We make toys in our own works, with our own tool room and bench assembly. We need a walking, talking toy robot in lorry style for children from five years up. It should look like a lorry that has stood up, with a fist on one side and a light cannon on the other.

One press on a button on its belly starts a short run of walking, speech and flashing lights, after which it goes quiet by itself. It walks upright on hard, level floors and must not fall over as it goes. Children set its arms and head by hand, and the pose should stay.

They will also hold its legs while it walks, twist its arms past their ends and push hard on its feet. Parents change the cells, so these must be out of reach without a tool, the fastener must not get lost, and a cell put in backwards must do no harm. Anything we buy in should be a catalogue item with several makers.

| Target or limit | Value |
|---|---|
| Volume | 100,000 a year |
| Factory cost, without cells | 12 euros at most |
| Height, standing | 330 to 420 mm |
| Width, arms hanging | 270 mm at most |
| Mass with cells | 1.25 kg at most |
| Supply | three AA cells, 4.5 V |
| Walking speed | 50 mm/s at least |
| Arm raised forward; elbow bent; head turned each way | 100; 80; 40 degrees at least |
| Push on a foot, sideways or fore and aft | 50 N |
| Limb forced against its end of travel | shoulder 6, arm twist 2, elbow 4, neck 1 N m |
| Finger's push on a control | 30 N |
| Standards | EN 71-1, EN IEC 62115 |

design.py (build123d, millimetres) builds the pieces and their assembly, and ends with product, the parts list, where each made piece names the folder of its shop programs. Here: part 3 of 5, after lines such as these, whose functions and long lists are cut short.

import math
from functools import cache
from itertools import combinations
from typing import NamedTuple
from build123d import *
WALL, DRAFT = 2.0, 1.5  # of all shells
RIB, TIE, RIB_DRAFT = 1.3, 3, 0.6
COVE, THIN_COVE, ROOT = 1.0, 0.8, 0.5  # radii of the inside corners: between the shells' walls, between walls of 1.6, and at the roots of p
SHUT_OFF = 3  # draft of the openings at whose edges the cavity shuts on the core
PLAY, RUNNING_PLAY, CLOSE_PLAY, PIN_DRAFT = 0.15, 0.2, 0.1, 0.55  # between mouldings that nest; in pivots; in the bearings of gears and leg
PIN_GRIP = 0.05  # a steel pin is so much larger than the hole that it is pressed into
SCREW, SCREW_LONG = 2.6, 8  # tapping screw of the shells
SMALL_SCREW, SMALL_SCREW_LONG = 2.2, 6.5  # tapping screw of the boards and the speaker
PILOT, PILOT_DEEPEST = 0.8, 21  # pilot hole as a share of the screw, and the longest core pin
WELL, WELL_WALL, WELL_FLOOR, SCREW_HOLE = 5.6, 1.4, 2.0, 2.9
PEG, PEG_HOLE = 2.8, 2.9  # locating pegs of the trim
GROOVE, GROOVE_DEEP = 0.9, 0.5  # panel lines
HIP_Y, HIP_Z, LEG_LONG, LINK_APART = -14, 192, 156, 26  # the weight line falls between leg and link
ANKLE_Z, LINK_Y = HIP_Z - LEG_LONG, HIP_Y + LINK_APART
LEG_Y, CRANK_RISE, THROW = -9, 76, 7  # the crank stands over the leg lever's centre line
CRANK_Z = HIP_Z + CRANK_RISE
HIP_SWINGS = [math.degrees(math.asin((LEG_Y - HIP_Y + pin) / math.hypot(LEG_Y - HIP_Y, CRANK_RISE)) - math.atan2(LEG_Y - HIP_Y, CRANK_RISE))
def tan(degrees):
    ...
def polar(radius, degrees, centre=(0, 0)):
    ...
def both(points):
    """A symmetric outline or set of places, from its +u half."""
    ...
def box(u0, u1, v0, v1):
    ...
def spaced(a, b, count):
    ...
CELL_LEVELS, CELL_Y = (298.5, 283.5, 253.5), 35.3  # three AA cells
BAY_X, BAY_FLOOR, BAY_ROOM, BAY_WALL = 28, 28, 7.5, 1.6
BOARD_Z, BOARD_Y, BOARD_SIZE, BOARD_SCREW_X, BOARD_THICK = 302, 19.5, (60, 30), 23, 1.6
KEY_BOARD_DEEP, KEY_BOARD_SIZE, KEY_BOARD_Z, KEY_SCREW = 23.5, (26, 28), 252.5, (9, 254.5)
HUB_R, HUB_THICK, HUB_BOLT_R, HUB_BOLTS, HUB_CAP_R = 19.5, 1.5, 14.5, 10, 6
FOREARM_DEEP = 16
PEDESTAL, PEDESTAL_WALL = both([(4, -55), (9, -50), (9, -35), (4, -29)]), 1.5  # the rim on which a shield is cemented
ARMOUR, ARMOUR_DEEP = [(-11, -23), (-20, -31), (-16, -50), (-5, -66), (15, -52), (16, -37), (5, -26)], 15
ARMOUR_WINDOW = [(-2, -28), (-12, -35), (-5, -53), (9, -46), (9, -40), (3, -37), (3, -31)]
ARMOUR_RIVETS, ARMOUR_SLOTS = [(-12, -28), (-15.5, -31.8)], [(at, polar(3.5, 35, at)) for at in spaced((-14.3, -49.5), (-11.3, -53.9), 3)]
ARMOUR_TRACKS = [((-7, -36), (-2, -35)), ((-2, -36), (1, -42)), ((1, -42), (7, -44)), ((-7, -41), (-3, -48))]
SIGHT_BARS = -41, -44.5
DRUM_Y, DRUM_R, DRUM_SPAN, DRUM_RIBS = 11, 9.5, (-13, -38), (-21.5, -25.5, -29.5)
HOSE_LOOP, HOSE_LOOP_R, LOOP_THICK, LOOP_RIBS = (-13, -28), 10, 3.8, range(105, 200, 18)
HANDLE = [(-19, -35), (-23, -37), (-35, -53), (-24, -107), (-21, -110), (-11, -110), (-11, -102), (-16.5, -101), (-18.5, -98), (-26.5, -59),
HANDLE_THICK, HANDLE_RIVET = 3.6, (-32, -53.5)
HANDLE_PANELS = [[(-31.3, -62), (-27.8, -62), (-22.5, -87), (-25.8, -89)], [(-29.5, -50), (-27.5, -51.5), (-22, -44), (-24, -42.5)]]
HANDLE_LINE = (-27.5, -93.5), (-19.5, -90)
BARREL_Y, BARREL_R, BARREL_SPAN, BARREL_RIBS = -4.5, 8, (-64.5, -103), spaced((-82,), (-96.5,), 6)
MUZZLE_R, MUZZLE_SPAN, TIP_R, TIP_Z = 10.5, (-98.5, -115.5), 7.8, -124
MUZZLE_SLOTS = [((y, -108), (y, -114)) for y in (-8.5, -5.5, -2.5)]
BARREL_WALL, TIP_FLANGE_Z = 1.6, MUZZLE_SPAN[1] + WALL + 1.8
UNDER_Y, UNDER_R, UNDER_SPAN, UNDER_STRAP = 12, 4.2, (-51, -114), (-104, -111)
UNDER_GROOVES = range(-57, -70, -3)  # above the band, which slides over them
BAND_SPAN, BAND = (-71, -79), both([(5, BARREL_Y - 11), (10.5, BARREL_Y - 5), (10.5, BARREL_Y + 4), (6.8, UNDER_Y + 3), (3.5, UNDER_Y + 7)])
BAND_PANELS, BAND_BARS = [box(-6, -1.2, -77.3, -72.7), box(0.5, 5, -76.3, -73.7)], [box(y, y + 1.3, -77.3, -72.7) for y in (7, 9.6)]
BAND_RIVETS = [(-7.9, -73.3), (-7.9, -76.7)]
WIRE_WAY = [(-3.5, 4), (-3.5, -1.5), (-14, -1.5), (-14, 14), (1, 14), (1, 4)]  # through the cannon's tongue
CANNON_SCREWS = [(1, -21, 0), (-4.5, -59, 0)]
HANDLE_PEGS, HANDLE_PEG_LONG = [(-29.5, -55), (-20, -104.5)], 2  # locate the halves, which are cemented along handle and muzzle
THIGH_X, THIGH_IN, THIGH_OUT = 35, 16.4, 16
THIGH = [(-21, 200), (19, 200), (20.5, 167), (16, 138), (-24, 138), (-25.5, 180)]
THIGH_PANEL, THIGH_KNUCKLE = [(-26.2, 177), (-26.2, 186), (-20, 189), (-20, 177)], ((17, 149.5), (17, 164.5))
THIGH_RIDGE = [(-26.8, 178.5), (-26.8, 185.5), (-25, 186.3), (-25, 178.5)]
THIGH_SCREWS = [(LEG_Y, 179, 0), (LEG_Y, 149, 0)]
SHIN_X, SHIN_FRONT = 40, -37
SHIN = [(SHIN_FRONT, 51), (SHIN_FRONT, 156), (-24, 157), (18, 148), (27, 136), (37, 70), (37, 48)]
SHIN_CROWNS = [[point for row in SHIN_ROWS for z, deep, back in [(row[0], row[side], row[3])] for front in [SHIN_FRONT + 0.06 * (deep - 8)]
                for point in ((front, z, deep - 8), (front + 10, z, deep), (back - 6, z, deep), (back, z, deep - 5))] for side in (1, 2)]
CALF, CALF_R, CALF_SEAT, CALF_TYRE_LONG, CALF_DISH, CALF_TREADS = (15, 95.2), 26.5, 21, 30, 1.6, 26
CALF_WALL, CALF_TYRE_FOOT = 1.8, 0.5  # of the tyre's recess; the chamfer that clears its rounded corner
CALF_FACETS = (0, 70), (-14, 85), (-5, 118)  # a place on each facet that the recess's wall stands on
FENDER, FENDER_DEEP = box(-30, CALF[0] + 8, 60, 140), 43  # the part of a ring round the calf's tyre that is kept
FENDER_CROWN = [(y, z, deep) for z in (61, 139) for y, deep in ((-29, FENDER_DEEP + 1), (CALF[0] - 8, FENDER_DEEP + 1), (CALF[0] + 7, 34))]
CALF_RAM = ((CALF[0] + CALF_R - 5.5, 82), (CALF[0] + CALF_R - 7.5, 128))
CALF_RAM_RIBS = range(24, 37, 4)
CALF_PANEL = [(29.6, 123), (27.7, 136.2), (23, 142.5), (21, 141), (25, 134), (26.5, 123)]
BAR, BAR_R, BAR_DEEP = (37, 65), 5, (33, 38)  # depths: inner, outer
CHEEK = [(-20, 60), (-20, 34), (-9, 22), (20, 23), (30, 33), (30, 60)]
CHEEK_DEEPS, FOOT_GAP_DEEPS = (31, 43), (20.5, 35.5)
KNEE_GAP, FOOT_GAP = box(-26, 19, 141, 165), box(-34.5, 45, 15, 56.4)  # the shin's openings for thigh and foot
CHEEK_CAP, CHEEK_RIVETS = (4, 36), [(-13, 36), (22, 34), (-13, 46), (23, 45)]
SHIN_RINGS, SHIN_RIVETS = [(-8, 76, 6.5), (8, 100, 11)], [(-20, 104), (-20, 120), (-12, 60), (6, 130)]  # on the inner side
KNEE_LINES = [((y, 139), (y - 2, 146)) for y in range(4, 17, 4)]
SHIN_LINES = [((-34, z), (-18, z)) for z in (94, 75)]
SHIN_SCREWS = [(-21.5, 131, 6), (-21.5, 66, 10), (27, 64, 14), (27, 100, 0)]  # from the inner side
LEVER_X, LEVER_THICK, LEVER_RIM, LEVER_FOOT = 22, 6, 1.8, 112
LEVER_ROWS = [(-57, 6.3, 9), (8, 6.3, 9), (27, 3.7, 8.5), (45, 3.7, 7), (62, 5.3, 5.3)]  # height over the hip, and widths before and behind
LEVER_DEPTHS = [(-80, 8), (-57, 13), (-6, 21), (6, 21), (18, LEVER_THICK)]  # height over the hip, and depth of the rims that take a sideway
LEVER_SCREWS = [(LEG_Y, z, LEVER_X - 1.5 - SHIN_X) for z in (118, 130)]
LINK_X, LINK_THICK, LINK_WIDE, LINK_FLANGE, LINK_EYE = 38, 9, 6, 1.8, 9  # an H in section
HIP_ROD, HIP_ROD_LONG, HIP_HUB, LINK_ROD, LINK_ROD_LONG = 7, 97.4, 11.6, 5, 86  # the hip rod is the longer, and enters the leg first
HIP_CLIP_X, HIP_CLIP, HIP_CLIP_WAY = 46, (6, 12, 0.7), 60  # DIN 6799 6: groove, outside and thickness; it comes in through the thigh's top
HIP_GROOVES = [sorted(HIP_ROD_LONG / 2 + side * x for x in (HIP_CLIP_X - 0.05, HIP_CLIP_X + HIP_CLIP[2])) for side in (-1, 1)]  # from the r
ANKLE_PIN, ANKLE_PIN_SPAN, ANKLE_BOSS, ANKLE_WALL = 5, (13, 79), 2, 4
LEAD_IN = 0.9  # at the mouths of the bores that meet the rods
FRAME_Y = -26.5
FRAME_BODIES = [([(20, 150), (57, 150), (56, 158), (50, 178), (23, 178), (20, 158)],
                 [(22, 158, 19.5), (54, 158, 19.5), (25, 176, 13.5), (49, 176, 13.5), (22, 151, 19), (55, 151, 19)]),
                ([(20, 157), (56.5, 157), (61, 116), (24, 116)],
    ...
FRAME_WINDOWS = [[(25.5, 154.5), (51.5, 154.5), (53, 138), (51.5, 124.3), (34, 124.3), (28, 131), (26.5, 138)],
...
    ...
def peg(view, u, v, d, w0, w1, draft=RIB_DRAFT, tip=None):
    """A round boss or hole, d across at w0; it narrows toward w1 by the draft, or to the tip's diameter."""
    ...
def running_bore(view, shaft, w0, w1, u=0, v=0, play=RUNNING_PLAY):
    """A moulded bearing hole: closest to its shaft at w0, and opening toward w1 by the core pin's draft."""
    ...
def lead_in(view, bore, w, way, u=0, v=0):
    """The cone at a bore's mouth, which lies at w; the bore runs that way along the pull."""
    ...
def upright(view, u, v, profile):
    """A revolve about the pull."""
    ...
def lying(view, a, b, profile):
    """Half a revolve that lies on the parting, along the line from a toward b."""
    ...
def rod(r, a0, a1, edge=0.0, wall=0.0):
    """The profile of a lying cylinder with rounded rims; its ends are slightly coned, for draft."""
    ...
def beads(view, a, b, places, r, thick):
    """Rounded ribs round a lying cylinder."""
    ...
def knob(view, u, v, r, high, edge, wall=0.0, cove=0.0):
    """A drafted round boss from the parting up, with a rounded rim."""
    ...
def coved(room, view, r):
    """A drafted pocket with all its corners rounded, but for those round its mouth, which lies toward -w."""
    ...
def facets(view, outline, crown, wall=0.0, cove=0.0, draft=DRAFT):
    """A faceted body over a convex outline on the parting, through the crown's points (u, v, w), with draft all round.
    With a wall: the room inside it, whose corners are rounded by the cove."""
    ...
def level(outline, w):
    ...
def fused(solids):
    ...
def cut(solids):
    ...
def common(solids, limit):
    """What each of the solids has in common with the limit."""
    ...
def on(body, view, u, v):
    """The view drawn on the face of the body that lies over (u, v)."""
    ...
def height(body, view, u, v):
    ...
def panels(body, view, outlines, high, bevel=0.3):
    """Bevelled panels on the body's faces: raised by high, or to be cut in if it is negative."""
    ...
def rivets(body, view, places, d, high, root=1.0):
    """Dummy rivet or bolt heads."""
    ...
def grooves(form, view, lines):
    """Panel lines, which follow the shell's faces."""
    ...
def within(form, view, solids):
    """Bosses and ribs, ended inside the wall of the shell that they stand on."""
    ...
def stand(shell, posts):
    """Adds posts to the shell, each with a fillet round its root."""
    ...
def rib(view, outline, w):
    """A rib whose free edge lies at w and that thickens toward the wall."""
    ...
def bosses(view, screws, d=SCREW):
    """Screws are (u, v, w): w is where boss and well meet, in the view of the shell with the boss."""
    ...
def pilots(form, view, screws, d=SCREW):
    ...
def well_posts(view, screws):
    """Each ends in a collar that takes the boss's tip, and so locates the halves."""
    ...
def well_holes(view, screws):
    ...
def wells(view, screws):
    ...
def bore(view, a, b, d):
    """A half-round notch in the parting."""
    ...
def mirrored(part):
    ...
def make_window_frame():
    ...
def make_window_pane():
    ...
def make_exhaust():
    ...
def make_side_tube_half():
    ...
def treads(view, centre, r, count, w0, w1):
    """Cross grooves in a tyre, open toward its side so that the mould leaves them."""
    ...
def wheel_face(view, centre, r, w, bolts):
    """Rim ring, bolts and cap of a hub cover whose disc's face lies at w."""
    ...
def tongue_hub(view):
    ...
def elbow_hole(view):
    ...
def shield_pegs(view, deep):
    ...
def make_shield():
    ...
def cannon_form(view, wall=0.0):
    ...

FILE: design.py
@cache
def cannon_skin(view):
    body, strap = cannon_form(view), box(BARREL_Y + 6, UNDER_Y + UNDER_R + 1.8, *UNDER_STRAP[::-1])
    loop, handle = view.at(*HOSE_LOOP), pad(view, HANDLE, 0, HANDLE_THICK, bevel=0.9)
    with BuildPart() as skin:
        add(body)
        add(handle)
        add(rivets(handle, view, [HANDLE_RIVET], 1.6, 0.5))
        cut([pad(view, outline, HANDLE_THICK - 0.4, HANDLE_THICK + 1, -5) for outline in (*HANDLE_PANELS, strip(*HANDLE_LINE, GROOVE))])
        add(facets(view, strap, level(inset(strap, 1.2), UNDER_R + 1.6) + level(strap, UNDER_R)))
        cut(grooves(lambda deep: cannon_form(view, deep), view, MUZZLE_SLOTS + ARMOUR_SLOTS))
        add(rivets(body, view, ARMOUR_RIVETS, 1.6, 0.5))
        add(common([Solid.make_torus(HOSE_LOOP_R, LOOP_THICK, Plane(loop, x_dir=(0, 1, 0), z_dir=view.w))], pad(view, box(-40, -9, -60, 0), 0, FAR, 0)))
        add([bead for a in LOOP_RIBS for at in [polar(HOSE_LOOP_R, a, HOSE_LOOP)] for bead in beads(view, at, polar(1, a + 90, at), [0], LOOP_THICK + 0.4, 1.2)])
        add(beads(view, (DRUM_Y, 0), (DRUM_Y, 1), DRUM_RIBS, DRUM_R + 0.6, 2))
        add([lying(view.raised(9.6), (15, z), (23, z), rod(1.3, 1, 7, 0.9)) for z in SIGHT_BARS])
        if view == LEFT:
            cut(panels(body, view, [ARMOUR_WINDOW], -0.9, 0.6))
            add([pad(view, strip(a, b, 1.2), ARMOUR_DEEP - 1.2, ARMOUR_DEEP - 0.3, 10) for a, b in ARMOUR_TRACKS])
        else:
            add([pad(view, inset(PEDESTAL, -0.2), ARMOUR_DEEP - 1, FOREARM_DEEP), *shield_pegs(view, FOREARM_DEEP)])  # the shield's land
    return skin.part


def cannon_bores():
    """Ends and diameter of the seats of barrel, muzzle tip and under barrel."""
    return [((BARREL_Y, BARREL_SPAN[0] - 1), (BARREL_Y, BARREL_SPAN[1] + 1), 2 * BARREL_R + 0.1), ((BARREL_Y, TIP_Z), (BARREL_Y, MUZZLE_SPAN[1] + 4), 2 * TIP_R + 0.2),
            ((UNDER_Y, UNDER_SPAN[0] + 1), (UNDER_Y, UNDER_SPAN[1]), 2 * UNDER_R + 0.1)]


def wire_way(view):
    return pad(view, WIRE_WAY, 0, 2.6, SHUT_OFF)


def cannon_half(view):
    def form(wall=0.0):
        return cannon_form(view, wall)

    with BuildPart() as shell:
        add(cannon_skin(view))
        cut(form(WALL))
        cut([bore(view, *seat) for seat in cannon_bores()])
        cut(wire_way(view))
        add(tongue_hub(view))
        cut(elbow_hole(view))
        if view == RIGHT:
            add(within(form, view, bosses(view, CANNON_SCREWS)))
            cut(pilots(form, view, CANNON_SCREWS))
            add([peg(view, y, z, PEG, 0.5, -HANDLE_PEG_LONG, tip=PEG - 0.2) for y, z in HANDLE_PEGS])
        else:
            add(within(form, view, well_posts(view, CANNON_SCREWS)))
            cut(wells(view, CANNON_SCREWS) + well_holes(view, CANNON_SCREWS) + [peg(view, y, z, PEG_HOLE, 0, HANDLE_PEG_LONG + 0.2) for y, z in HANDLE_PEGS])
    return shell.part


def make_cannon_outer():
    return cannon_half(RIGHT)


def make_cannon_inner():
    return cannon_half(LEFT)


def barrel_bore():
    top, foot = BARREL_SPAN
    return fused([peg(DOWN, 0, 0, 2 * (BARREL_R - BARREL_WALL), -top - 1, -foot - BARREL_WALL), peg(DOWN, 0, 0, LED_D + 0.2, -foot - 2, -foot, 0)])


def make_barrel():
    """Its floor carries the muzzle's lamp."""
    top, foot = BARREL_SPAN
    with BuildPart() as barrel:
        with BuildSketch(Plane.XZ):
            Polygon((0, top), (BARREL_R, top), (BARREL_R, foot + 0.8), (BARREL_R - 0.4, foot + 0.4), (0, foot), align=None)
            with Locations(*((BARREL_R, z) for z, in BARREL_RIBS)):
                Circle(1.1)
        revolve(axis=Axis.Z)
        cut(barrel_bore())
    return barrel.part


def under_barrel_bores():
    """Two core pins that meet in the middle."""
    return [peg(UP, 0, 0, 2 * (UNDER_R - 1.4), end + way, sum(UNDER_SPAN) / 2) for end, way in zip(UNDER_SPAN, (1, -1))]


def make_under_barrel():
    top, foot = UNDER_SPAN
    with BuildPart() as tube:
        with BuildSketch(Plane.XZ):
            Polygon((0, top), (UNDER_R, top), (UNDER_R, foot + 0.6), (UNDER_R - 0.6, foot), (0, foot), align=None)
            with Locations(*((UNDER_R - 0.3, z) for z, in BARREL_RIBS)):
                Circle(0.9)
            with Locations(*((UNDER_R + 0.4, z) for z in UNDER_GROOVES)):
                Circle(0.8, mode=Mode.SUBTRACT)
        revolve(axis=Axis.Z)
        cut(under_barrel_bores())
    return tube.part


def band_form(wall=0.0):
    return pad(UP, inset(BAND, wall), *BAND_SPAN[::-1])


def make_barrel_band():
    top, foot = BAND_SPAN
    with BuildPart() as band:
        add(band_form())
        for view in (LEFT, RIGHT):
            add(panels(band_form(), view, BAND_BARS, 0.5, 0.2) + rivets(band_form(), view, BAND_RIVETS, 1.3, 0.4))
            cut(panels(band_form(), view, BAND_PANELS, -0.4))
        cut([peg(UP, 0, BARREL_Y, 2 * BARREL_R + 0.1, foot, top, -RIB_DRAFT), peg(UP, 0, UNDER_Y, 2 * UNDER_R + 0.1, foot, top, -RIB_DRAFT)])
        cut([peg(UP, x, y, 3.2, foot + WALL, top, -RIB_DRAFT) for x, y in both([(5.3, UNDER_Y - 6.2)])])  # coring
    return band.part


def tip_form(wall=0.0):
    return knob(UP, 0, 0, TIP_R, TIP_FLANGE_Z - TIP_Z - 1.5, 4, wall)


def make_muzzle_tip():
    """Stands on its flange at z = 0."""
    with BuildPart() as tip:
        add(tip_form())
        add(peg(UP, 0, 0, 2 * TIP_R + 1.1, 0, 1.3))
        add(knob(UP, 0, 0, 3.2, TIP_FLANGE_Z - TIP_Z, 1.6))
        cut(tip_form(1.5))
    return tip.part


# ================================================================ legs
THIGH_VIEWS = LEFT.raised(THIGH_X), LEFT.raised(THIGH_X).opposite()
SHIN_VIEWS = LEFT.raised(SHIN_X), LEFT.raised(SHIN_X).opposite()
FRAME_VIEW, PISTON_VIEW, FOOT_VIEW = FRONT.raised(-FRAME_Y), FRONT.raised(PISTON_BED - SHIN_FRONT), UP.raised(SOLE_Z)
OUTER, INNER = 0, 1


@cache
def thigh_form(side, wall=0.0):
    view, deep = THIGH_VIEWS[side], (THIGH_OUT, THIGH_IN)[side]
    return fused([facets(view, THIGH, level(inset(THIGH, 2.5) + [(y, THIGH[0][1] - 1) for y, z in inset(THIGH, 2.5)[:2]], deep) + level(THIGH, deep - 2.5), wall),
                  lying(view, *THIGH_KNUCKLE, rod(6, 0, math.dist(*THIGH_KNUCKLE), 4.5, wall))])


@cache
def thigh_skin(side):
    view = THIGH_VIEWS[side]
    with BuildPart() as skin:
        add(thigh_form(side))
        add([pad(view, THIGH_PANEL, 0, 10), pad(view, THIGH_RIDGE, 0, 6)])
        if side == OUTER:
            add(peg(view, *THIGH_SCREWS[0][:2], 15, THIGH_OUT - 1, THIGH_OUT + 0.8, tip=13))
        add(pad(view, box(-FAR, FAR, THIGH[3][1], THIGH[0][1]), 0, FAR / 2, SHUT_OFF), mode=Mode.INTERSECT)  # the open ends lean for the shut-off
    return skin.part


def link_ways(side):
    """Where the link passes the thigh's rear wall."""
    view = THIGH_VIEWS[side]
    link, room = (LINK_X - THIGH_X) * Vector(view.w).X + LINK_THICK / 2 + 0.6, (THIGH_OUT, THIGH_IN)[side] - WALL
    steps = (8.4, 141.6, room - 0.5), (8.4, 145.4, link), (LINK_WIDE / 2 + 0.9, 151.4, link)
    return [pad(view, box(LINK_Y, LINK_Y + reach, 130, top), 0, deep, SHUT_OFF) for reach, top, deep in steps]


def thigh_half(side):
    def form(wall=0.0):
        return thigh_form(side, wall)

    view, room, r, rise = THIGH_VIEWS[side], (THIGH_OUT, THIGH_IN)[side] - WALL, LINK_EYE / 2 + 0.2, LINK_APART * tan(HIP_SWINGS[1])
    with BuildPart() as shell:
        add(thigh_skin(side))
        cut([form(WALL), pad(view, box(-18.5, LINK_Y + r + 0.2, HIP_Z, 210), 0, room - 0.1, RIB_DRAFT), pad(view, box(-19, LINK_Y + 2, 130, 141), 0, room - 0.5, RIB_DRAFT)])
        cut(link_ways(side))
        if side == INNER:
            add(within(form, view, bosses(view, THIGH_SCREWS) + [peg(view, y, z, 8.5, THIGH_X - LEVER_X + 0.05, FAR, -RIB_DRAFT) for y, z, w in THIGH_SCREWS]))
            cut(pilots(form, view, THIGH_SCREWS))
            cut(peg(view, HIP_Y, HIP_Z, HIP_ROD + 2 * LEAD_IN, room - 3, FAR, 0))
            cut(pad(view, box(LINK_Y - r - 0.1, LINK_Y + r, HIP_Z - r - rise, 210), room - 3, FAR, 0))  # guides the link's hub, which stands out of it, onto its rod
        else:
            add(within(form, view, well_posts(view, THIGH_SCREWS)))
            cut(wells(view, THIGH_SCREWS) + well_holes(view, THIGH_SCREWS))
    return shell.part


@cache
def make_thigh_outer():
    return thigh_half(OUTER)


@cache
def make_thigh_inner():
    return thigh_half(INNER)


@cache
def shin_form(side, wall=0.0, cove=0.0):
    view, cheek, drum = SHIN_VIEWS[side], CHEEK_DEEPS[side == OUTER], CALF_SEAT - CALF_WALL + wall if cove else CALF_SEAT + 4
    return fused([facets(view, SHIN, SHIN_CROWNS[side], wall, cove), knob(view, *CALF, CALF_R, (drum, 31.5)[side], 2, wall, cove),
                  facets(view, CHEEK, level(inset(CHEEK, 2.5), cheek) + level(CHEEK, cheek - 3), wall, cove),
                  knob(view, BAR[0] - wall, BAR[1], BAR_R, BAR_DEEP[side == OUTER] - 3 * wall, 1, wall),
                  lying(view, *CALF_RAM, rod(9.5, 0, math.dist(*CALF_RAM), 8, wall))])


def calf_recess(grow=0.0):
    r, floor = CALF_R + PLAY + grow, CALF_SEAT - grow
    return upright(SHIN_VIEWS[OUTER], *CALF, [(0, floor), (r, floor, COVE + grow), (r + (FAR - floor) * tan(RIB_DRAFT), FAR), (0, FAR)])


def calf_cove(y, z):
    """Rounds the corner in which the recess's wall meets the inside of the facet over (y, z)."""
    view, body, sunk = SHIN_VIEWS[OUTER], (SHIN, SHIN_CROWNS[OUTER]), 0.05  # its flanks run out inside the two walls
    with BuildPart() as cove:
        add(pad(on(facets(view, *body, WALL - sunk), view, y, z), box(-FAR, FAR, CALF[1] - FAR, CALF[1] + FAR), 0, FAR, 0))
        add(calf_recess(CALF_WALL - sunk))
        fillet(cove.edges(Select.NEW), COVE)
        add(peg(view, *CALF, 2 * (CALF_R + CALF_WALL + 2 * COVE), 0, FAR, 0) & facets(view, *body, WALL / 2), mode=Mode.INTERSECT)
    return cove.part


@cache
def shin_skin(side):
    def form(wall=0.0):
        return shin_form(side, wall)

    view, body, cheek = SHIN_VIEWS[side], shin_form(side), CHEEK_DEEPS[side == OUTER]
    with BuildPart() as skin:
        add(body)
        add(knob(view, *BAR, BAR_R + 0.8, 17.5, 0.6))
        add([*beads(view, *CALF_RAM, CALF_RAM_RIBS, 10.1, 2), pad(view, CALF_PANEL, 0, 16)])
        add(upright(view.raised(cheek), *CHEEK_CAP, [(0, -1), (9.5, -1), (9, 1), (6.5, 1), (6, 0.3), (3.5, 0.3), (3, 1.4), (0, 1.4)]))
        add(rivets(body, view, CHEEK_RIVETS, 2.4, 1))
        cut(grooves(form, view, SHIN_LINES))
        if side == OUTER:
            fender = upright(view, *CALF, [(0, 0), (CALF_R + 4.4, 0), (CALF_R + 3.8, FENDER_DEEP - 8), (CALF_R + 1.9, FENDER_DEEP), (0, FENDER_DEEP)])
            add(common([fender], facets(view, FENDER, FENDER_CROWN)))
        else:
            add([upright(view.raised(31), y, z, [(0, -1.5), (r + 0.5, -1.5), (r, 1.4), (r - 2, 1.4), (r - 2.5, 0.7), (0, 0.7)]) for y, z, r in SHIN_RINGS])
            add(rivets(body, view, SHIN_RIVETS, 2.6, 1.2))
            cut(grooves(form, view, KNEE_LINES))
    return skin.part


def shin_openings(side):
    view, thigh = SHIN_VIEWS[side], (THIGH_X + THIGH_OUT - SHIN_X, SHIN_X - THIGH_X + THIGH_IN)[side] + PLAY
    return [pad(view, KNEE_GAP, 0, thigh, SHUT_OFF), pad(view, FOOT_GAP, 0, FOOT_GAP_DEEPS[side == OUTER], SHUT_OFF)]


def shin_half(side):
    def form(wall=0.0):
        return shin_form(side, wall)

    view, gap = SHIN_VIEWS[side], FOOT_GAP_DEEPS[side == OUTER]
    pin_end = abs(ANKLE_PIN_SPAN[side == OUTER] - SHIN_X) + 0.2
    with BuildPart() as shell:
        add(shin_skin(side))
        cut([shin_form(side, WALL, COVE), peg(view, BAR[0] - 0.8, BAR[1], 3.8, 0, BAR_DEEP[side == OUTER] - WALL)])
        cut(shin_openings(side))
        add(within(form, view, [peg(view, HIP_Y, ANKLE_Z, ANKLE_PIN + 4.4, gap - ANKLE_BOSS, FAR, -RIB_DRAFT)]))
        cut([running_bore(view, ANKLE_PIN, pin_end, gap - ANKLE_BOSS, HIP_Y, ANKLE_Z, CLOSE_PLAY), lead_in(view, ANKLE_PIN, gap - ANKLE_BOSS, 1, HIP_Y, ANKLE_Z)])
        if side == OUTER:
            add(common([calf_recess(CALF_WALL)], fused([shin_skin(side)])))
            stand(shell, within(form, view, bosses(view, SHIN_SCREWS)))
            add([calf_cove(*place) for place in CALF_FACETS])
            cut([calf_recess(), *pilots(form, view, SHIN_SCREWS[:3]), peg(view, *SHIN_SCREWS[3][:2], PILOT * SCREW + 0.1, -1, CALF_SEAT - CALF_WALL, 0.5)])
        else:
            stand(shell, within(form, view, well_posts(view, SHIN_SCREWS + LEVER_SCREWS)))
            cut(wells(view, SHIN_SCREWS + LEVER_SCREWS) + well_holes(view, SHIN_SCREWS + LEVER_SCREWS))
    return shell.part


@cache
def make_shin_outer():
    return shin_half(OUTER)


@cache
def make_shin_inner():
    return shin_half(INNER)


@cache
def shin_front():
    """The shin's solid front, on which frame and piston lie."""
    return fused(facets(view, SHIN, crown) for view, crown in zip(SHIN_VIEWS, SHIN_CROWNS))


def frame_form(wall=0.0):
    return fused(facets(FRAME_VIEW, outline, crown, wall) for outline, crown in FRAME_BODIES)


@cache
def shin_frame_skin():
    body = frame_form()
    with BuildPart() as skin:
        add(body)
        add([facets(FRAME_VIEW, ear, level(inset(ear, 1.4), 14.5) + level(ear, 12.5)) for ear in FRAME_EARS])
        add(rivets(body, FRAME_VIEW, FRAME_BOLTS, 3.8, 1.4))
        cut(panels(body, FRAME_VIEW, FRAME_BADGE, -0.5))
        add(panels(body, FRAME_VIEW, [strip(a, b, 2) for a, b in KNEE_RIMS], 0.6))
        add([peg(FRAME_VIEW, x, z, KNEE_LAMP_D + 3.4, 12, height(body, FRAME_VIEW, x, z) + 1.6, 4) for x, z in KNEE_LAMPS])
    return skin.part


@cache
def knee_lamp_seat():
    return height(frame_form(), FRAME_VIEW, *KNEE_LAMPS[0]) + 1.6


@cache
def make_shin_frame():
    with BuildPart() as frame:
        add(shin_frame_skin())
        cut(frame_form(1.8))
        cut([pad(FRAME_VIEW, window, 8, 30, RIB_DRAFT) for window in FRAME_WINDOWS] + [peg(FRAME_VIEW, x, z, PEG_HOLE + 0.6, 8, 30, 0) for x, z in KNEE_LAMPS])
        cut([shin_front(), bore(PISTON_VIEW, *spaced(PISTON_TOP, PISTON_FOOT, 5)[1:3], 10.6)])
    return frame.part


def make_knee_lamp():
    with BuildPart() as lamp:
        add(knob(UP, 0, 0, KNEE_LAMP_D / 2, 1.5, 0.9))
        add(peg(UP, 0, 0, PEG + 0.6, 0, -3))
    return lamp.part


def piston_form(wall=0.0):
    bed, line, long = PISTON_VIEW, (PISTON_TOP, PISTON_FOOT), math.dist(PISTON_TOP, PISTON_FOOT)
    (upper, lower), (x0, x1, z, r) = FRAME_WINDOWS, PISTON_ARM
    plate = inset([*upper[:4], *lower[1:], lower[0], *upper[4:]], 0.2 + wall)
    return fused([pad(bed, plate, -PISTON_BED - 1, -wall), lying(bed.raised(-wall), (x0, z), (x1, z), rod(r, 0.5, x1 - x0 - 0.5, 1, wall)),
                  lying(bed.raised(-wall), *line, [(0, 1.2 + wall), (10.5 - wall, 1.8 + wall), (10.5 - wall, 5), (8.6 - wall, 7), (8 - wall, 25 - wall), (4.9 - wall, 28.5),
                                                   (4.9 - wall, 65), (7.8 - wall, 66 + wall), (7.8 - wall, long - 14), (0, long - 13)])])


@cache
def piston_skin():
    bed, line = PISTON_VIEW, (PISTON_TOP, PISTON_FOOT)
    with BuildPart() as skin:
        add(piston_form())
        add(beads(bed, *line, PISTON_COILS, 7, 2.6) + beads(bed, *line, PISTON_RIBS, 8.7, 1.6))
    return skin.part


@cache
def make_shin_piston():
    with BuildPart() as piston:
        add(piston_skin())
        cut(piston_form(1.6))
        cut(shin_front())
    return piston.part


@cache
def calf_tyre_skin():
    r, long = CALF_R - 0.1, CALF_TYRE_LONG
    with BuildPart() as skin:
        add(upright(UP, 0, 0, [(0, 0), (r - CALF_TYRE_FOOT, 0), (r, CALF_TYRE_FOOT), (r - 0.4, long - 9, 12), (r - 3.6, long, 2.5), (r - 7, long),
                               (r - 7.2, long - CALF_DISH), (0, long - CALF_DISH)]))
        cut(treads(UP, (0, 0), r - 0.3, CALF_TREADS, 3, long))
    return skin.part


def make_calf_tyre():
    r, long = CALF_R - 0.1 - WALL, CALF_TYRE_LONG
    with BuildPart() as tyre:
        add(calf_tyre_skin())
        cut(upright(UP, 0, 0, [(0, 0), (r, 0), (r - 0.6, long - 9.5, 10), (r - 2.8, long - 3.4, COVE), (0, long - 3.4)]))
        Cylinder(HUB_CAP_R + 4, 3 * long, mode=Mode.SUBTRACT)
    return tyre.part


def calf_hub_room():
    return [peg(UP, 0, 0, 2 * HUB_CAP_R + 5, -2, 0), peg(UP, 0, 0, 2 * HUB_CAP_R - 3, -2, 1.6)]


def make_calf_hub():
    r = CALF_R - 7.5
    with BuildPart() as hub:
        add(peg(UP, 0, 0, 2 * r, 0, HUB_THICK))
        add(wheel_face(UP, (0, 0), r, HUB_THICK, range(HUB_BOLTS)))
        add(knob(UP, 0, 0, HUB_CAP_R, 3.4, 1))
        add(peg(UP, 0, 0, 2 * HUB_CAP_R + 7.9, 0, -1.5))
        cut(calf_hub_room())
    return hub.part


@cache
def make_leg_lever():
    """A channel whose centre line is z; its hub turns on the hip rod, and its slot takes the crank pin. It is wider to the rear, where the waist leaves room."""
    def edges(rows, less=0.0):
        return [(back - less, z) for z, front, back in rows] + [(less - front, z) for z, front, back in reversed(rows)]

    top, foot, head, (knee, front, back) = CRANK_RISE + THROW + 6.5, LEVER_FOOT - HIP_Z, LEVER_ROWS[-1][1], LEVER_ROWS[0]
    hip, hub, deep = HIP_Y - LEG_Y, HIP_CLIP_X - LEVER_X - CLOSE_PLAY, max(depth for z, depth in LEVER_DEPTHS)
    with BuildPart() as lever:
        add(pad(LEFT, edges([(foot, front, back), *LEVER_ROWS[1:], (top - 2.5, head, head), (top, head - 2.5, head - 2.5)]), 0, deep, RIB_DRAFT))
        with BuildSketch(Plane.XZ):
            Polygon((0, top), (0, foot), *((depth, z) for z, depth in LEVER_DEPTHS), (LEVER_THICK, top), align=None)
        extrude(amount=2 * back, both=True, mode=Mode.INTERSECT)
        cut(pad(LEFT, edges(LEVER_ROWS, LEVER_RIM), deep, WALL, RIB_DRAFT))
        cut(pad(LEFT, edges([(foot - 1, front, back), (knee + 1, front, back)], LEVER_RIM), deep, LEVER_THICK, RIB_DRAFT))
        cut(pad(LEFT, box(-3.2, 5.9, foot + 10.2, foot + 13.8), LEVER_THICK, WALL, RIB_DRAFT))  # between the shin's screws
        add([peg(LEFT, hip, 0, HIP_HUB, 0, hub), pad(LEFT, box(hip, back - 0.5, -1.2, 1.2), 0, deep, RIB_DRAFT)])
        add([peg(LEFT, 0, z - HIP_Z, 9.4, 0, THIGH_X - LEVER_X - 1.05) for y, z, w in THIGH_SCREWS])
        add([peg(LEFT, 0, z - HIP_Z, 2 * SCREW, -1.5, 1, 0) for y, z, w in LEVER_SCREWS])
        cut([running_bore(LEFT, HIP_ROD, 0, hub, hip, play=CLOSE_PLAY), lead_in(LEFT, HIP_ROD, 0, 1, hip)])
        cut([running_bore(LEFT, 2 * SCREW + 0.25, 0, FAR, 0, z - HIP_Z) for y, z, w in THIGH_SCREWS])
        cut([peg(LEFT, 0, z - HIP_Z, (PILOT + 0.05) * SCREW, -1.5, LEVER_THICK, -PIN_DRAFT) for y, z, w in LEVER_SCREWS])
        with BuildSketch(Plane.YZ):
            with Locations((0, CRANK_RISE)):
                SlotCenterToCenter(2 * THROW + 1, CRANK_PIN + RUNNING_PLAY, rotation=90)
        extrude(amount=LEVER_THICK, taper=-PIN_DRAFT, mode=Mode.SUBTRACT)
    return lever.part


def make_levelling_link():
    """Hangs on the link rod at the origin; its hub lies between the gearbox and the thigh's outer wall."""
    half, groove, ends = LINK_THICK / 2, LINK_WIDE / 2 - LINK_FLANGE, LINK_EYE / 2 + 0.2
    with BuildPart() as link:
        for view, hub in ((LEFT, THIGH_X + THIGH_OUT - WALL - LINK_X - 2 * PLAY), (RIGHT, LINK_X - CASE_X - 2 * PLAY)):
            add(pad(view, box(-LINK_WIDE / 2, LINK_WIDE / 2, -LEG_LONG, 0), 0, half, RIB_DRAFT))
            cut(pad(view, box(-groove, groove, ends - LEG_LONG, -ends), half, WALL / 2, RIB_DRAFT))
            add([peg(view, 0, 0, LINK_EYE, 0, hub), peg(view, 0, -LEG_LONG, LINK_EYE, 0, half)])
            cut([running_bore(view, LINK_ROD, 0, hub, play=CLOSE_PLAY), running_bore(view, ANKLE_PIN, 0, half, 0, -LEG_LONG, CLOSE_PLAY)])
            cut([lead_in(view, LINK_ROD + 0.4, hub, -1), lead_in(view, ANKLE_PIN, half, -1, 0, -LEG_LONG)])
    return link.part


# ================================================================ feet
def rounded_block(wide, front, back, corner, high, edge, wall=0.0):
    with BuildPart() as block:
        with BuildSketch(Plane.XY.offset(SOLE_Z)):
            with Locations((FOOT_X, (front + back) / 2)):
                RectangleRounded(wide - 2 * wall, back - front - 2 * wall, corner - wall)
        extrude(amount=high - wall, taper=DRAFT)
        if edge > wall:
            fillet(block.edges().group_by(Axis.Z)[-1], edge - wall)
    return block.part


def heel_band(wall=0.0):
    return rounded_block(*HEEL_BAND, wall) & pad(FOOT_VIEW, box(0, 2 * FOOT_X, HEEL_STEP + wall, FAR), 0, FAR)


@cache
def foot_form(wall=0.0):
    bodies = [*(facets(FOOT_VIEW, outline, crown, wall) for outline, crown in FOOT_BODIES), heel_band(wall), rounded_block(*FOOT_DOME, wall)]
    guards = [facets(FOOT_VIEW, *guard, wall) for guard in (FOOT_CREST, FOOT_GUARD)]
    return fused([*bodies, *guards, *[facets(FOOT_VIEW, INSTEP, INSTEP_CROWN)] * (wall == 0)])


@cache
def foot_skin():
    body = foot_form()
    with BuildPart() as skin:
        add(body)
        add(panels(body, FOOT_VIEW, INSTEP_RIBS, 0.6))
    return skin.part


def axle_places():
    return [TOE_ROLLER, (TOE_ROLLER[0], TOE_ROLLER[1] + PAWL_REACH), HEEL_ROLLER]


PAWL_SPRING_AT = TOE_ROLLER[0], TOE_ROLLER[1] + PAWL_REACH + TAIL_REACH


def ankle_holes(side):
    """The two holes in one side wall of the foot, into which the pins are pressed."""
    view = (LEFT, RIGHT)[side].raised(FOOT_X * (1, -1)[side])
    return [peg(view, y, ANKLE_Z, ANKLE_PIN - PIN_GRIP, 20, FAR, 0) for y in (HIP_Y, LINK_Y)]

@cache
def make_foot():
    form, over, slot = foot_form, ROLLER_R + AXLE / 2 + 0.1 - SOLE_Z, LINK_THICK / 2 + 0.4
    inner, outer = ANKLE_HALF - ANKLE_WALL, ANKLE_HALF - WALL / 4
    with BuildPart() as foot:
        add(foot_skin())
        cut([form(WALL), pad(FOOT_VIEW, box(LINK_X - slot, LINK_X + slot, LINK_Y - 6.5, LINK_Y + 6.5), 40, FAR, 0)])
        keepers = [rib(FOOT_VIEW, box(x + side * (SADDLE + 0.3), x + side * (SADDLE + 0.3 + RIB), y0, y1), over)
                   for (x, y), y0, y1 in ((TOE_ROLLER, -65, TOE_ROLLER[1] + PAWL_REACH + 2), (HEEL_ROLLER, HEEL_ROLLER[1] - 2, 58)) for side in (1, -1)]
        pin_seats = [rib(FOOT_VIEW, box(FOOT_X + side * inner, FOOT_X + side * outer, y - ANKLE_PIN, y + ANKLE_PIN), ANKLE_Z - ANKLE_PIN - SOLE_Z)
                     for y in (HIP_Y, LINK_Y) for side in (1, -1)]
        add(within(form, FOOT_VIEW, bosses(FOOT_VIEW, SOLE_SCREWS) + keepers + pin_seats))
        cut(pilots(form, FOOT_VIEW, SOLE_SCREWS) + ankle_holes(OUTER) + ankle_holes(INNER))
    return foot.part


def sole_wells():
    return [peg(FOOT_VIEW, x, y, WELL, 0, w - WELL_FLOOR) for x, y, w in SOLE_SCREWS]


@cache
def make_sole():
    top = ROLLER_R + AXLE / 2 + 0.1 - SOLE_Z
    with BuildPart() as sole:
        add(foot_form(WALL + PLAY))
        split(bisect_by=Plane.XY.offset(SOLE_Z + WALL), keep=Keep.BOTTOM)
        add([peg(FOOT_VIEW, x, y, WELL + 2.8, 0, w + 0.8, DRAFT) for x, y, w in SOLE_SCREWS])
        for x, y in axle_places():
            add([pad(FOOT_VIEW, box(x + side * SADDLE, x + side * (SADDLE + 3.1), y - 2.8, y + 2.8), 0, top, RIB_DRAFT) for side in (1, -1)])
            cut(pad(FOOT_VIEW, box(x - AXLE_LONG / 2 - 0.2, x + AXLE_LONG / 2 + 0.2, y - AXLE / 2 - 0.05, y + AXLE / 2 + 0.05), top - AXLE - 0.1, top + 1, 0))
        stop = TAIL_RISE / math.cos(math.radians(PAWL_LIFT)) - (TAIL_REACH + TAIL_POST / 2) * tan(PAWL_LIFT)  # the tail meets the post's top, so the pawl can't go over
        add(peg(FOOT_VIEW, *PAWL_SPRING_AT, TAIL_POST, ROLLER_R + stop - SOLE_Z, WALL - 0.5, -RIB_DRAFT))
        rollers = (TOE_ROLLER, (TOE_TREAD + RATCHET_THICK) / 2 + 1), (HEEL_ROLLER, SADDLE - 0.3)
        windows = [box(x - half, x + half, y - ROLLER_R - 0.8, y + ROLLER_R + 0.8) for (x, y), half in rollers]
        cut([pad(FOOT_VIEW, window, 0, WALL + 0.1, 0) for window in SOLE_WINDOWS + windows])
        cut(sole_wells() + [s for x, y, w in SOLE_SCREWS for s in (peg(FOOT_VIEW, x, y, SCREW_HOLE, 0, w + 1, 0), peg(FOOT_VIEW, x, y, 2 * SCREW + 2 * PLAY, w, w + 1, -5))])
    return sole.part


def axle_bore(shift=0.0):
    return running_bore(UP, AXLE, shift + SADDLE - 0.2, shift + 0.2 - SADDLE)


def make_toe_hub():
    """Turns about z; the ratchet's face lies on z = 0."""
    pitch, shift = 360 / RATCHET_TEETH, TOE_SHIFT
    with BuildPart() as hub:
        with BuildSketch():
            Polygon(*(polar(r, RATCHET_AT + k * pitch + on) for k in range(RATCHET_TEETH) for r, on in ((RATCHET_ROOT, 0), (RATCHET_R, 0), (RATCHET_R, 5))), align=None)
        extrude(amount=TEETH_END)
        add(peg(UP, 0, 0, 2 * TOE_FLANGE_R, 0, -TOE_FLANGE))
        add([peg(UP, 0, 0, 2 * HUB_SEAT_R - 1.9, 0, TOE_TREAD), peg(UP, 0, 0, AXLE + 2.8, 0, SADDLE - 0.2 + shift), peg(UP, 0, 0, AXLE + 2.8, 0, shift + 0.2 - SADDLE)])
        add([peg(UP, *polar(HUB_SEAT_R - 1.3, 60 * k), 1.4, 0, TOE_TREAD - 1) for k in range(6)])  # splines, which bite into the tread
        cut(axle_bore(shift))
    return hub.part


def make_heel_hub():
    shoulder, end = HEEL_TREAD / 2 + 1.1, SADDLE - 0.2
    with BuildPart() as hub:
        add(upright(UP, 0, 0, [(0, -end), (2.3, -end), (2.4, -shoulder), (HEEL_RIM[0] - 0.02, -shoulder), HEEL_RIM, (HUB_SEAT_R - 0.07, shoulder - 0.4),
                               (HUB_SEAT_R - 0.4, shoulder), (2.4, shoulder), (2.3, end), (0, end)]))
        cut(axle_bore())
    return hub.part


def tread(wide, ribs, deep, seat):
    with BuildPart() as ring:
        with BuildSketch():
            Circle(ROLLER_R)
            with PolarLocations(ROLLER_R, ribs, 180 / ribs):
                Circle(deep, mode=Mode.SUBTRACT)
            Circle(seat * (1 - TREAD_STRETCH), mode=Mode.SUBTRACT)
        extrude(amount=wide)
    return ring.part


def make_toe_tread():
    return tread(TOE_TREAD, TOE_RIBS, 0.9, HUB_SEAT_R - 1)


def make_heel_tread():
    return tread(HEEL_TREAD, HEEL_RIBS, 0.45, HUB_SEAT_R)


def make_pawl():
    """A spring under its tail presses it on the toe roller's ratchet, whose centre lies PAWL_REACH toward -x."""
    centre, shift, back = (-PAWL_REACH, 0), TOE_SHIFT, TAIL_RISE + TAIL_THICK
    near, far = (TAIL_REACH + side * (PAWL_SPRING_D / 2 + 0.4) for side in (-1, 1))
    tail = [(1.8, 0), (near, TAIL_RISE), (far, TAIL_RISE), (far, TAIL_RISE - 0.8), (TAIL_END, TAIL_RISE - 0.8), (TAIL_END, back), (2.4, back), (0.2, 1.8)]  # its lip seats the spring
    nose = [polar(RATCHET_ROOT + 0.25, RATCHET_AT - 6, centre), polar(RATCHET_R + 1, RATCHET_AT - 4.5, centre), (-4, 5), (0.8, 2), (0, -1.2), (-4, 2),
            polar(RATCHET_R + 0.05, RATCHET_AT - 30, centre)]
    with BuildPart() as pawl:
        with BuildSketch(Plane.XY.offset(NOSE_FACE)):
            Polygon(*reversed(nose), align=None)
        extrude(amount=TEETH_END - NOSE_FACE)
        add(pad(UP, tail, NOSE_FACE, 2 * shift + 0.3, RIB_DRAFT))
        add([peg(UP, 0, 0, AXLE + 2.9, NOSE_FACE, end) for end in (SADDLE - 0.2 + shift, shift + 0.2 - SADDLE)])
        cut(axle_bore(shift))
    return pawl.part


def make_pawl_spring():
    return coil(PAWL_SPRING_D, PAWL_WIRE, PAWL_FITTED)


# ================================================================ gearbox
def shaft_places():
    """(y, z) of the motor, the three gear shafts and the crankshaft."""
    places, run = [(LEG_Y, CRANK_Z)], 0
    for pinion, wheel, module in reversed(STAGES):
        run += module * (pinion + wheel) / 2
        places.insert(0, polar(run, TRAIN_LEAN - 90, (LEG_Y, CRANK_Z)))
    return places


MOTOR_AT, *GEAR_AT, CRANK_AT = shaft_places()
MOTOR_X = MOTOR_BODY - CASE_X + CASE_WALL


def gear_outline(teeth, module, shift, turn):
    """Involute teeth of 20 degrees; one tooth points to turn."""
    pitch, angle = module * teeth / 2, math.radians(20)
    base, root, tip = pitch * math.cos(angle), pitch + module * (shift - 1.25), pitch + module * (shift + ADDENDUM)

    def half(r):
        reach = math.acos(min(base / r, 1))
        return math.degrees((math.pi / 2 + 2 * shift * math.tan(angle) - BACKLASH) / teeth + math.tan(angle) - angle - math.tan(reach) + reach)

    radii, edges = (max(base, root), (max(base, root) + tip) / 2, tip), []
    for k in range(teeth):
        at = turn + 360 * k / teeth
        up, down = ([polar(r, at + way * half(r)) for r in radii[::-way]] for way in (-1, 1))
        gap = [down[-1], *[polar(root, at + half(root)), polar(root, at + 360 / teeth - half(root))] * (root < base), polar(radii[0], at + 360 / teeth - half(radii[0]))]
        edges += [Edge.make_three_point_arc(*up), Edge.make_line(up[-1], down[0]), Edge.make_three_point_arc(*down), *(Edge.make_line(a, b) for a, b in zip(gap, gap[1:]))]
    return Face(Wire(edges))


def pinion_outline(stage):
    teeth, _, module = STAGES[stage]
    return gear_outline(teeth, module, SHIFT, 180 + 180 / teeth)


def wheel_outline(stage, turn=0):
    _, teeth, module = STAGES[stage]
    return gear_outline(teeth, module, -SHIFT, turn)


def make_motor_pinion():
    with BuildPart() as pinion:
        extrude(pinion_outline(0), PINION_SPAN[0] - PINION_SPAN[1], (0, 0, 1))
        Cylinder(MOTOR_SHAFT / 2 - 0.03, FAR, mode=Mode.SUBTRACT)
    return pinion.part


def compound_gear(stage):
    """The step between wheel and pinion lies on z = 0."""
    face, step, end = GEAR_SPANS[stage]
    with BuildPart() as gear:
        extrude(wheel_outline(stage), face - step, (0, 0, 1))
        extrude(pinion_outline(stage + 1), step - end, (0, 0, -1))
        cut(running_bore(UP, GEAR_SHAFT, face - step, end - step, play=CLOSE_PLAY))
    return gear.part


def make_first_gear():
    return compound_gear(0)


def make_second_gear():
    return compound_gear(1)


def make_third_gear():
    return compound_gear(2)


def jaw_teeth(inner, grow=0.0):
    return [pad(UP, inset(strip(polar(inner, a), polar(JAW_R - 0.4, a), 2.6), -grow), 0, JAW_TOOTH + grow, bevel=0.9) for a in range(0, 360, 360 // JAW_TEETH)]


def shaft_bore(w0, w1):
    """A round hole that runs on the hexagon's corners."""
    return running_bore(UP, CRANKSHAFT / math.cos(math.radians(30)), w0, w1, play=CLOSE_PLAY)


def make_output_gear():
    """Runs loose on the crankshaft. Under overload the notches in its face at z = 0 ride up the jaw's sloping teeth, against the spring."""
    wide = OUTPUT_SPAN[0] - OUTPUT_SPAN[1]
    with BuildPart() as gear:
        extrude(wheel_outline(3, TRAIN_LEAN - 90), wide, (0, 0, 1))
        cut([*jaw_teeth(0.7, 0.03), shaft_bore(0, wide)])
    return gear.part


def make_clutch_jaw():
    """Keyed on the hexagon; its sleeve stands against a clip."""
    end = -CLIP_X - OUTPUT_SPAN[1]
    with BuildPart() as jaw:
        add(peg(UP, 0, 0, 2 * JAW_R, 0, -JAW_THICK, DRAFT))
        add([*jaw_teeth(2.6), peg(UP, 0, 0, JAW_SLEEVE, -JAW_THICK, end)])
        cut(shaft_bore(-5, end))
        with BuildSketch():
            RegularPolygon(CRANKSHAFT / 2 + 0.04, 6, major_radius=False)
        extrude(amount=2 * JAW_THICK, both=True, mode=Mode.SUBTRACT)
    return jaw.part


def coil(outer, wire, fitted):
    with BuildPart() as spring:
        with BuildSketch():
            Circle(outer / 2)
            Circle(outer / 2 - wire, mode=Mode.SUBTRACT)
        extrude(amount=fitted)
    return spring.part


def make_clutch_spring():
    return coil(SPRING_D, SPRING_WIRE, SPRING_FITTED)


def make_crank():
    thick = CRANK_DISC[1] - CRANK_DISC[0]
    with BuildPart() as crank:
        add(peg(UP, 0, 0, 2 * THROW + CRANK_PIN + 1, 0, thick, DRAFT))
        add(peg(UP, 0, 0, CRANK_HUB, 0, CRANK_HUB_X - CRANK_DISC[0], 0))
        add(peg(UP, 0, THROW, CRANK_PIN, thick, LEVER_X + LEVER_THICK + 0.8 - CRANK_DISC[0], 0.5))
        chamfer(crank.edges().group_by(Axis.Z)[-1] + crank.edges().group_by(Axis.Z)[0], 0.3)
        with BuildSketch():
            RegularPolygon(CRANKSHAFT / 2 - 0.03, 6, major_radius=False)
        extrude(amount=2 * thick, both=True, mode=Mode.SUBTRACT)
    return crank.part


def make_crankshaft():
    """Its middle lies at z = 0. The clips in its two grooves take the clutch spring's thrust."""
    r, end, groove = CRANKSHAFT / 2, CRANKSHAFT_LONG / 2, CLIP_X + CLIP_THICK
    with BuildPart() as shaft:
        with BuildSketch():
            RegularPolygon(r, 6, major_radius=False)
        extrude(amount=end, both=True)
        with BuildSketch(Plane.XZ):
            Polygon(*box(CLIP_GROOVE / 2, r + 1, groove - CLIP_GROOVE_WIDE, groove), align=None)
            Polygon((r + 1, end - CRANKSHAFT_LEAD - 0.7), (r + 1, end), (r + 0.3 - CRANKSHAFT_LEAD, end), align=None)
            mirror(about=Plane.XZ)
        revolve(axis=Axis.Z, mode=Mode.SUBTRACT)
    return shaft.part


def steel_pin(d, long):
    with BuildPart() as pin:
        with BuildSketch():
            Circle(d / 2)
        extrude(amount=long)
        chamfer(pin.edges().filter_by(GeomType.CIRCLE), d / 10)
    return pin.part


def make_gear_shaft():
    return steel_pin(GEAR_SHAFT, GEAR_SHAFT_LONG)


def make_hip_rod():
    """Knurled where it is pressed into the gearbox's lid. The clips in its two grooves keep the legs on."""
    with BuildPart() as hip_rod:
        add(steel_pin(HIP_ROD, HIP_ROD_LONG))
        with BuildSketch(Plane.XZ):
            for span in HIP_GROOVES:
                Polygon(*box(HIP_CLIP[0] / 2, HIP_ROD, *span), align=None)
        revolve(axis=Axis.Z, mode=Mode.SUBTRACT)
    return hip_rod.part


def make_link_rod():
    """Knurled where it is pressed into the gearbox's lid."""
    return steel_pin(LINK_ROD, LINK_ROD_LONG)


def make_ankle_pin():
    """Knurled where it is pressed into the foot's outer wall."""
    return steel_pin(ANKLE_PIN, ANKLE_PIN_SPAN[1] - ANKLE_PIN_SPAN[0])


def make_roller_axle():
    return steel_pin(AXLE, AXLE_LONG)


def motor_outline(grow):
    """The can's section in the case, flats toward the gears."""
    corner = math.degrees(math.asin(MOTOR_FLATS / MOTOR_D))
    return inset([polar(MOTOR_D / 2 + 0.08, TRAIN_LEAN + side + corner * k / 3, MOTOR_AT) for side in (0, 180) for k in range(-3, 4)], -grow)


def motor_ribs():
    """They run along the pocket and centre the can, so that the pinion keeps its depth in the first wheel."""
    can = View((0, *polar(1, TRAIN_LEAN)), (0, *polar(1, TRAIN_LEAN + 90)), LEFT.w, (0, *MOTOR_AT))
    r, clear = MOTOR_RIB / 2, MOTOR_RIB / 2 - MOTOR_SQUEEZE
    places = both([(MOTOR_D / 2 + clear, 0), *((MOTOR_RIBS_AT, side * (MOTOR_FLATS / 2 + clear)) for side in (1, -1))])
    return [upright(can, u, v, [(0, -CASE_X + 1), (r, -CASE_X + 1), (r, MOTOR_X - 3.5), (0, MOTOR_X - 1)]) for u, v in places]


def case_form(view, wall=0.0):
    return pad(view, inset(CASE, wall), 0, CASE_X - wall, 1)


def case_room(view):
    return coved(case_form(view, CASE_WALL), view, THIN_COVE)


def motor_cup(mouth):
    """The solid of the motor's pocket on a piece of the case's floor, with a fillet round its root."""
    floor = CASE_X - CASE_WALL
    with BuildPart() as cup:
        add(pad(RIGHT, inset(CASE, -WALL), floor, CASE_X, 0))
        stand(cup, [pad(RIGHT, motor_outline(1.35), mouth, floor + 0.5, -RIB_DRAFT)])
    return cup.part


def case_half(view):
    """RIGHT: the half that holds the motor. LEFT: the lid."""
    def form(wall=0.0):
        return case_form(view, wall * CASE_WALL / WALL)

    floor, mouth, rods = CASE_X - CASE_WALL, 0.6 - MOTOR_X, ((HIP_Y, HIP_ROD), (LINK_Y, LINK_ROD))
    posts = [(END_PLAY - end, GEAR_SHAFT_LONG - SHAFT_SEAT - face) if view == RIGHT else (face + END_PLAY, face + SHAFT_SEAT)
             for face, (_, _, end) in zip(POST_FACES, GEAR_SPANS)]  # w of each tip and shaft end
    with BuildPart() as case:
        add(form())
        cut(case_room(view))
        add(pad(view, CASE_FIN, 0, CASE_X - 0.5, RIB_DRAFT))
        stand(case, [peg(view, *at, GEAR_SHAFT + 2.4, tip, floor + 0.5, -RIB_DRAFT) for at, (tip, end) in zip(GEAR_AT, posts)])
        add(peg(view, *CRANK_AT, CRANK_HUB + 3.4, CRANK_HUB_X + 0.2, floor + 0.5, -RIB_DRAFT))
        for (y, d), corner in zip(rods, CASE):  # the rods' seats fill the lower corners
            add(within(form, view, [peg(view, y, HIP_Z, d + 4.4, CASE_X - ROD_SEAT, FAR, -RIB_DRAFT), rib(view, box(y, corner[0], CASE_FOOT, HIP_Z), CASE_X - ROD_SEAT)]))
        if view == RIGHT:
            stand(case, within(form, view, bosses(view, CASE_SCREWS)))
            add([*within(form, view, [motor_cup(mouth)]), pad(view, strip(MOTOR_AT, GEAR_AT[0], 3), 0.5, floor + 0.5, -RIB_DRAFT)])
            cut([pad(view, motor_outline(0.03), floor, mouth, -0.5), *pilots(form, view, CASE_SCREWS)])
            add(motor_ribs())
            cut(pad(view, strip(polar(8, TRAIN_LEAN, MOTOR_AT), polar(-8, TRAIN_LEAN, MOTOR_AT), MOTOR_BOSS + 0.4), floor - 1, FAR, 0))  # the motor's tags
        else:
            stand(case, within(form, view, well_posts(view, CASE_SCREWS)))
            add([pad(view, strip(polar(5.5 * side, TRAIN_LEAN, MOTOR_AT), polar(9 * side, TRAIN_LEAN, MOTOR_AT), 1.6), MOTOR_X - MOTOR_SQUEEZE, floor + 0.5, -RIB_DRAFT)
                 for side in (1, -1)])  # bear on the motor's front
            cut(wells(view, CASE_SCREWS) + well_holes(view, CASE_SCREWS) + [peg(view, *MOTOR_AT, MOTOR_SHAFT + 1, floor - 1, FAR, 0)])
        seat = -PIN_GRIP if view == RIGHT else 0  # the gear shafts are pressed into the case, and stand snug in the lid
        cut([running_bore(view, GEAR_SHAFT, end + 0.15, tip - 1, *at, seat) for at, (tip, end) in zip(GEAR_AT, posts)])
        cut([peg(view, *CRANK_AT, CRANK_HUB + CLOSE_PLAY, 10, FAR, 0), *(peg(view, y, HIP_Z, d - PIN_GRIP, 10, FAR, 0) for y, d in rods)])
        cut([running_bore(view, d, CASE_X - ROD_LAND, 10, y, HIP_Z, -PIN_GRIP) for y, d in rods])
    return case.part


def make_gearbox_case():
    return case_half(RIGHT)


def make_gearbox_lid():
    return case_half(LEFT)


# ================================================================ battery contacts and boards
ONE_CELL, TWO_CELLS = (0,), tuple(side * (CELL_LEVELS[0] - CELL_LEVELS[1]) / 2 for side in (-1, 1))
COIL_FITTED = 2 * (BAY_X - CONTACT_THICK) - CELL_LONG


def contact_slots():
    half = TAG_WIDE / 2 + 0.1
    return [box(side * (BAY_X - CONTACT_THICK - 0.2), side * (BAY_X + TAG_RADIUS), z + at - half, z + at + half) for side in (1, -1) for z in CELL_LEVELS for at in (-TAG_AT, TAG_AT)]


def contact_plate(cells, tags):
    """Flat, with straight tags so long. It stands on the bay's floor at y = 0, with its back on the bay's end at z = 0."""
    with BuildPart() as plate:
        with BuildSketch() as outline:
            Rectangle(2 * cells[-1] + CONTACT_WIDE, CONTACT_HIGH, align=(Align.CENTER, Align.MIN))
            fillet(outline.vertices().group_by(Axis.Y)[-1], CONTACT_CORNER)
            with Locations(*((x + at, 0) for x in cells for at in (-TAG_AT, TAG_AT))):
                Rectangle(TAG_WIDE, tags, align=(Align.CENTER, Align.MAX))
        extrude(amount=CONTACT_THICK)
    return plate.part


def contact(cells):
    """The plate as fitted, with its tags bent over. It doesn't spring: the coil at each cell's minus end presses the plus pole on the plate opposite."""
    straight, outer = BAY_WALL - TAG_RADIUS, TAG_RADIUS + CONTACT_THICK
    with BuildPart() as plate:
        add(contact_plate(cells, straight))
        with BuildSketch(*(Plane.YZ.offset(x + at) for x in cells for at in (-TAG_AT, TAG_AT))):
            with Locations((-straight, -TAG_RADIUS)):
                Circle(outer)
                Circle(TAG_RADIUS, mode=Mode.SUBTRACT)
                Rectangle(outer, outer, align=(Align.MAX, Align.MIN), mode=Mode.INTERSECT)
            with Locations((-BAY_WALL, -TAG_RADIUS)):
                Rectangle(CONTACT_THICK, TAG_LONG, align=(Align.MAX, Align.MAX))
        extrude(amount=TAG_WIDE / 2, both=True)
    return plate.part


def make_cell_contact():
    return contact(ONE_CELL)


def make_bridge_contact():
    return contact(TWO_CELLS)


def make_cell_spring():
    return coil(COIL_D, COIL_WIRE, COIL_FITTED)


BOARD_HOLE, BOARD_CORNER = SMALL_SCREW + 0.2, 2
MAIN_BOARD_HOLES, KEY_BOARD_HOLES = both([(BOARD_SCREW_X, 0)]), both([(KEY_SCREW[0], KEY_SCREW[1] - KEY_BOARD_Z)])
MAIN_PLUGS = {"battery": (-21.5, -10), "motor": (-7, -10), "key": (7.5, -10), "speaker": (21.5, -10), "cannon": (-21.5, 10), "eyes": (21.5, 10)}
# Keyed plugs, of a series or pin count of its own for each pin-out, so that no lead fits a header where it does harm; the two lamps' are wired alike
PLUG_SERIES = {"battery": "JST XH", "motor": "JST PH", "key": "JST PH", "speaker": "JST ZH", "cannon": "Molex PicoBlade", "eyes": "Molex PicoBlade"}
PLUG_PITCHES = {"JST XH": 2.5, "JST PH": 2, "JST ZH": 1.5, "Molex PicoBlade": 1.25}
KEY_WIRES = [(-10.5, -6.25), (-10.5, -4), (-10.5, -8.5)]  # key, lamps and ground
PLUG_HIGH, POWER_WIRE, THIN_WIRE = 6, 1.2, 0.9  # 26 and 30 AWG


def bare_board(size, holes):
    with BuildPart() as board:
        with BuildSketch():
            RectangleRounded(*size, BOARD_CORNER)
            with Locations(*holes):
                Circle(BOARD_HOLE / 2, mode=Mode.SUBTRACT)
        extrude(amount=BOARD_THICK)
    return board.part


def make_main_board():
    return bare_board(BOARD_SIZE, MAIN_BOARD_HOLES)


def make_key_board():
    return bare_board(KEY_BOARD_SIZE, KEY_BOARD_HOLES)


# ================================================================ right-hand pieces
def make_right_window_frame():
    return mirrored(make_window_frame())


def make_right_window_pane():
    return mirrored(make_window_pane())


def make_right_exhaust():
    return mirrored(make_exhaust())


def make_right_side_tube_half():
    return mirrored(make_side_tube_half())


def make_right_shield():
    return mirrored(make_shield())


def make_right_leg_lever():
    return mirrored(make_leg_lever())


def make_right_thigh_outer():
    return mirrored(make_thigh_outer())


def make_right_thigh_inner():
    return mirrored(make_thigh_inner())


def make_right_shin_outer():
    return mirrored(make_shin_outer())


def make_right_shin_inner():
    return mirrored(make_shin_inner())


def make_right_shin_frame():
    return mirrored(make_shin_frame())


def make_right_shin_piston():
    return mirrored(make_shin_piston())


def make_right_foot():
    return mirrored(make_foot())


def make_right_sole():
    return mirrored(make_sole())


ON_TOP, HANGING = (Align.CENTER, Align.CENTER, Align.MIN), (Align.CENTER, Align.CENTER, Align.MAX)


def pan_screw(d, long, head, high, point):
    with BuildPart() as screw:
        with BuildSketch(Plane.XZ):
            Polygon((0, -long), (point[0] / 2, -long), (d / 2, point[1] - long), (d / 2, 0), (head / 2, 0), (head / 2, 0.55 * high), (0.33 * head, high), (0, high), align=None)
        revolve(axis=Axis.Z)
        with BuildSketch(Plane.XY.offset(high)):  # cross recess
            Rectangle(0.55 * head, 0.13 * head)
            Rectangle(0.13 * head, 0.55 * head)
        extrude(amount=-0.6 * high, mode=Mode.SUBTRACT)
    return screw.part


def make_screw():
    return pan_screw(SCREW, SCREW_LONG, 4.9, 2.16, (0.5, 2.08))


def make_small_screw():
    return pan_screw(SMALL_SCREW, SMALL_SCREW_LONG, 4.2, 1.83, (0.4, 1.76))


def make_door_screw():
    """Screwed through the door's ear once; its thread then keeps it in the door."""
    with BuildPart() as screw:
        add(pan_screw(DOOR_SCREW, DOOR_SCREW_LONG, 5.6, 2.4, (2.3, 0.36)))
        with BuildSketch(Plane.XZ):
            Polygon(*box(DOOR_SCREW_WAIST / 2, DOOR_SCREW, DOOR_SCREW_THREAD - DOOR_SCREW_LONG, 0), align=None)
        revolve(axis=Axis.Z, mode=Mode.SUBTRACT)
    return screw.part


def make_door_insert():
    with BuildPart() as insert:
        with BuildSketch():
            Circle(INSERT_D / 2)
            Circle(DOOR_SCREW / 2, mode=Mode.SUBTRACT)
        extrude(amount=-INSERT_LONG)
    return insert.part


def e_clip(groove, outside, thick):
    with BuildPart() as clip:
        with BuildSketch():
            Circle(outside / 2)
            Circle(groove / 2, mode=Mode.SUBTRACT)
            Rectangle(outside, 0.85 * groove, align=(Align.MIN, Align.CENTER), mode=Mode.SUBTRACT)
        extrude(amount=thick)
    return clip.part
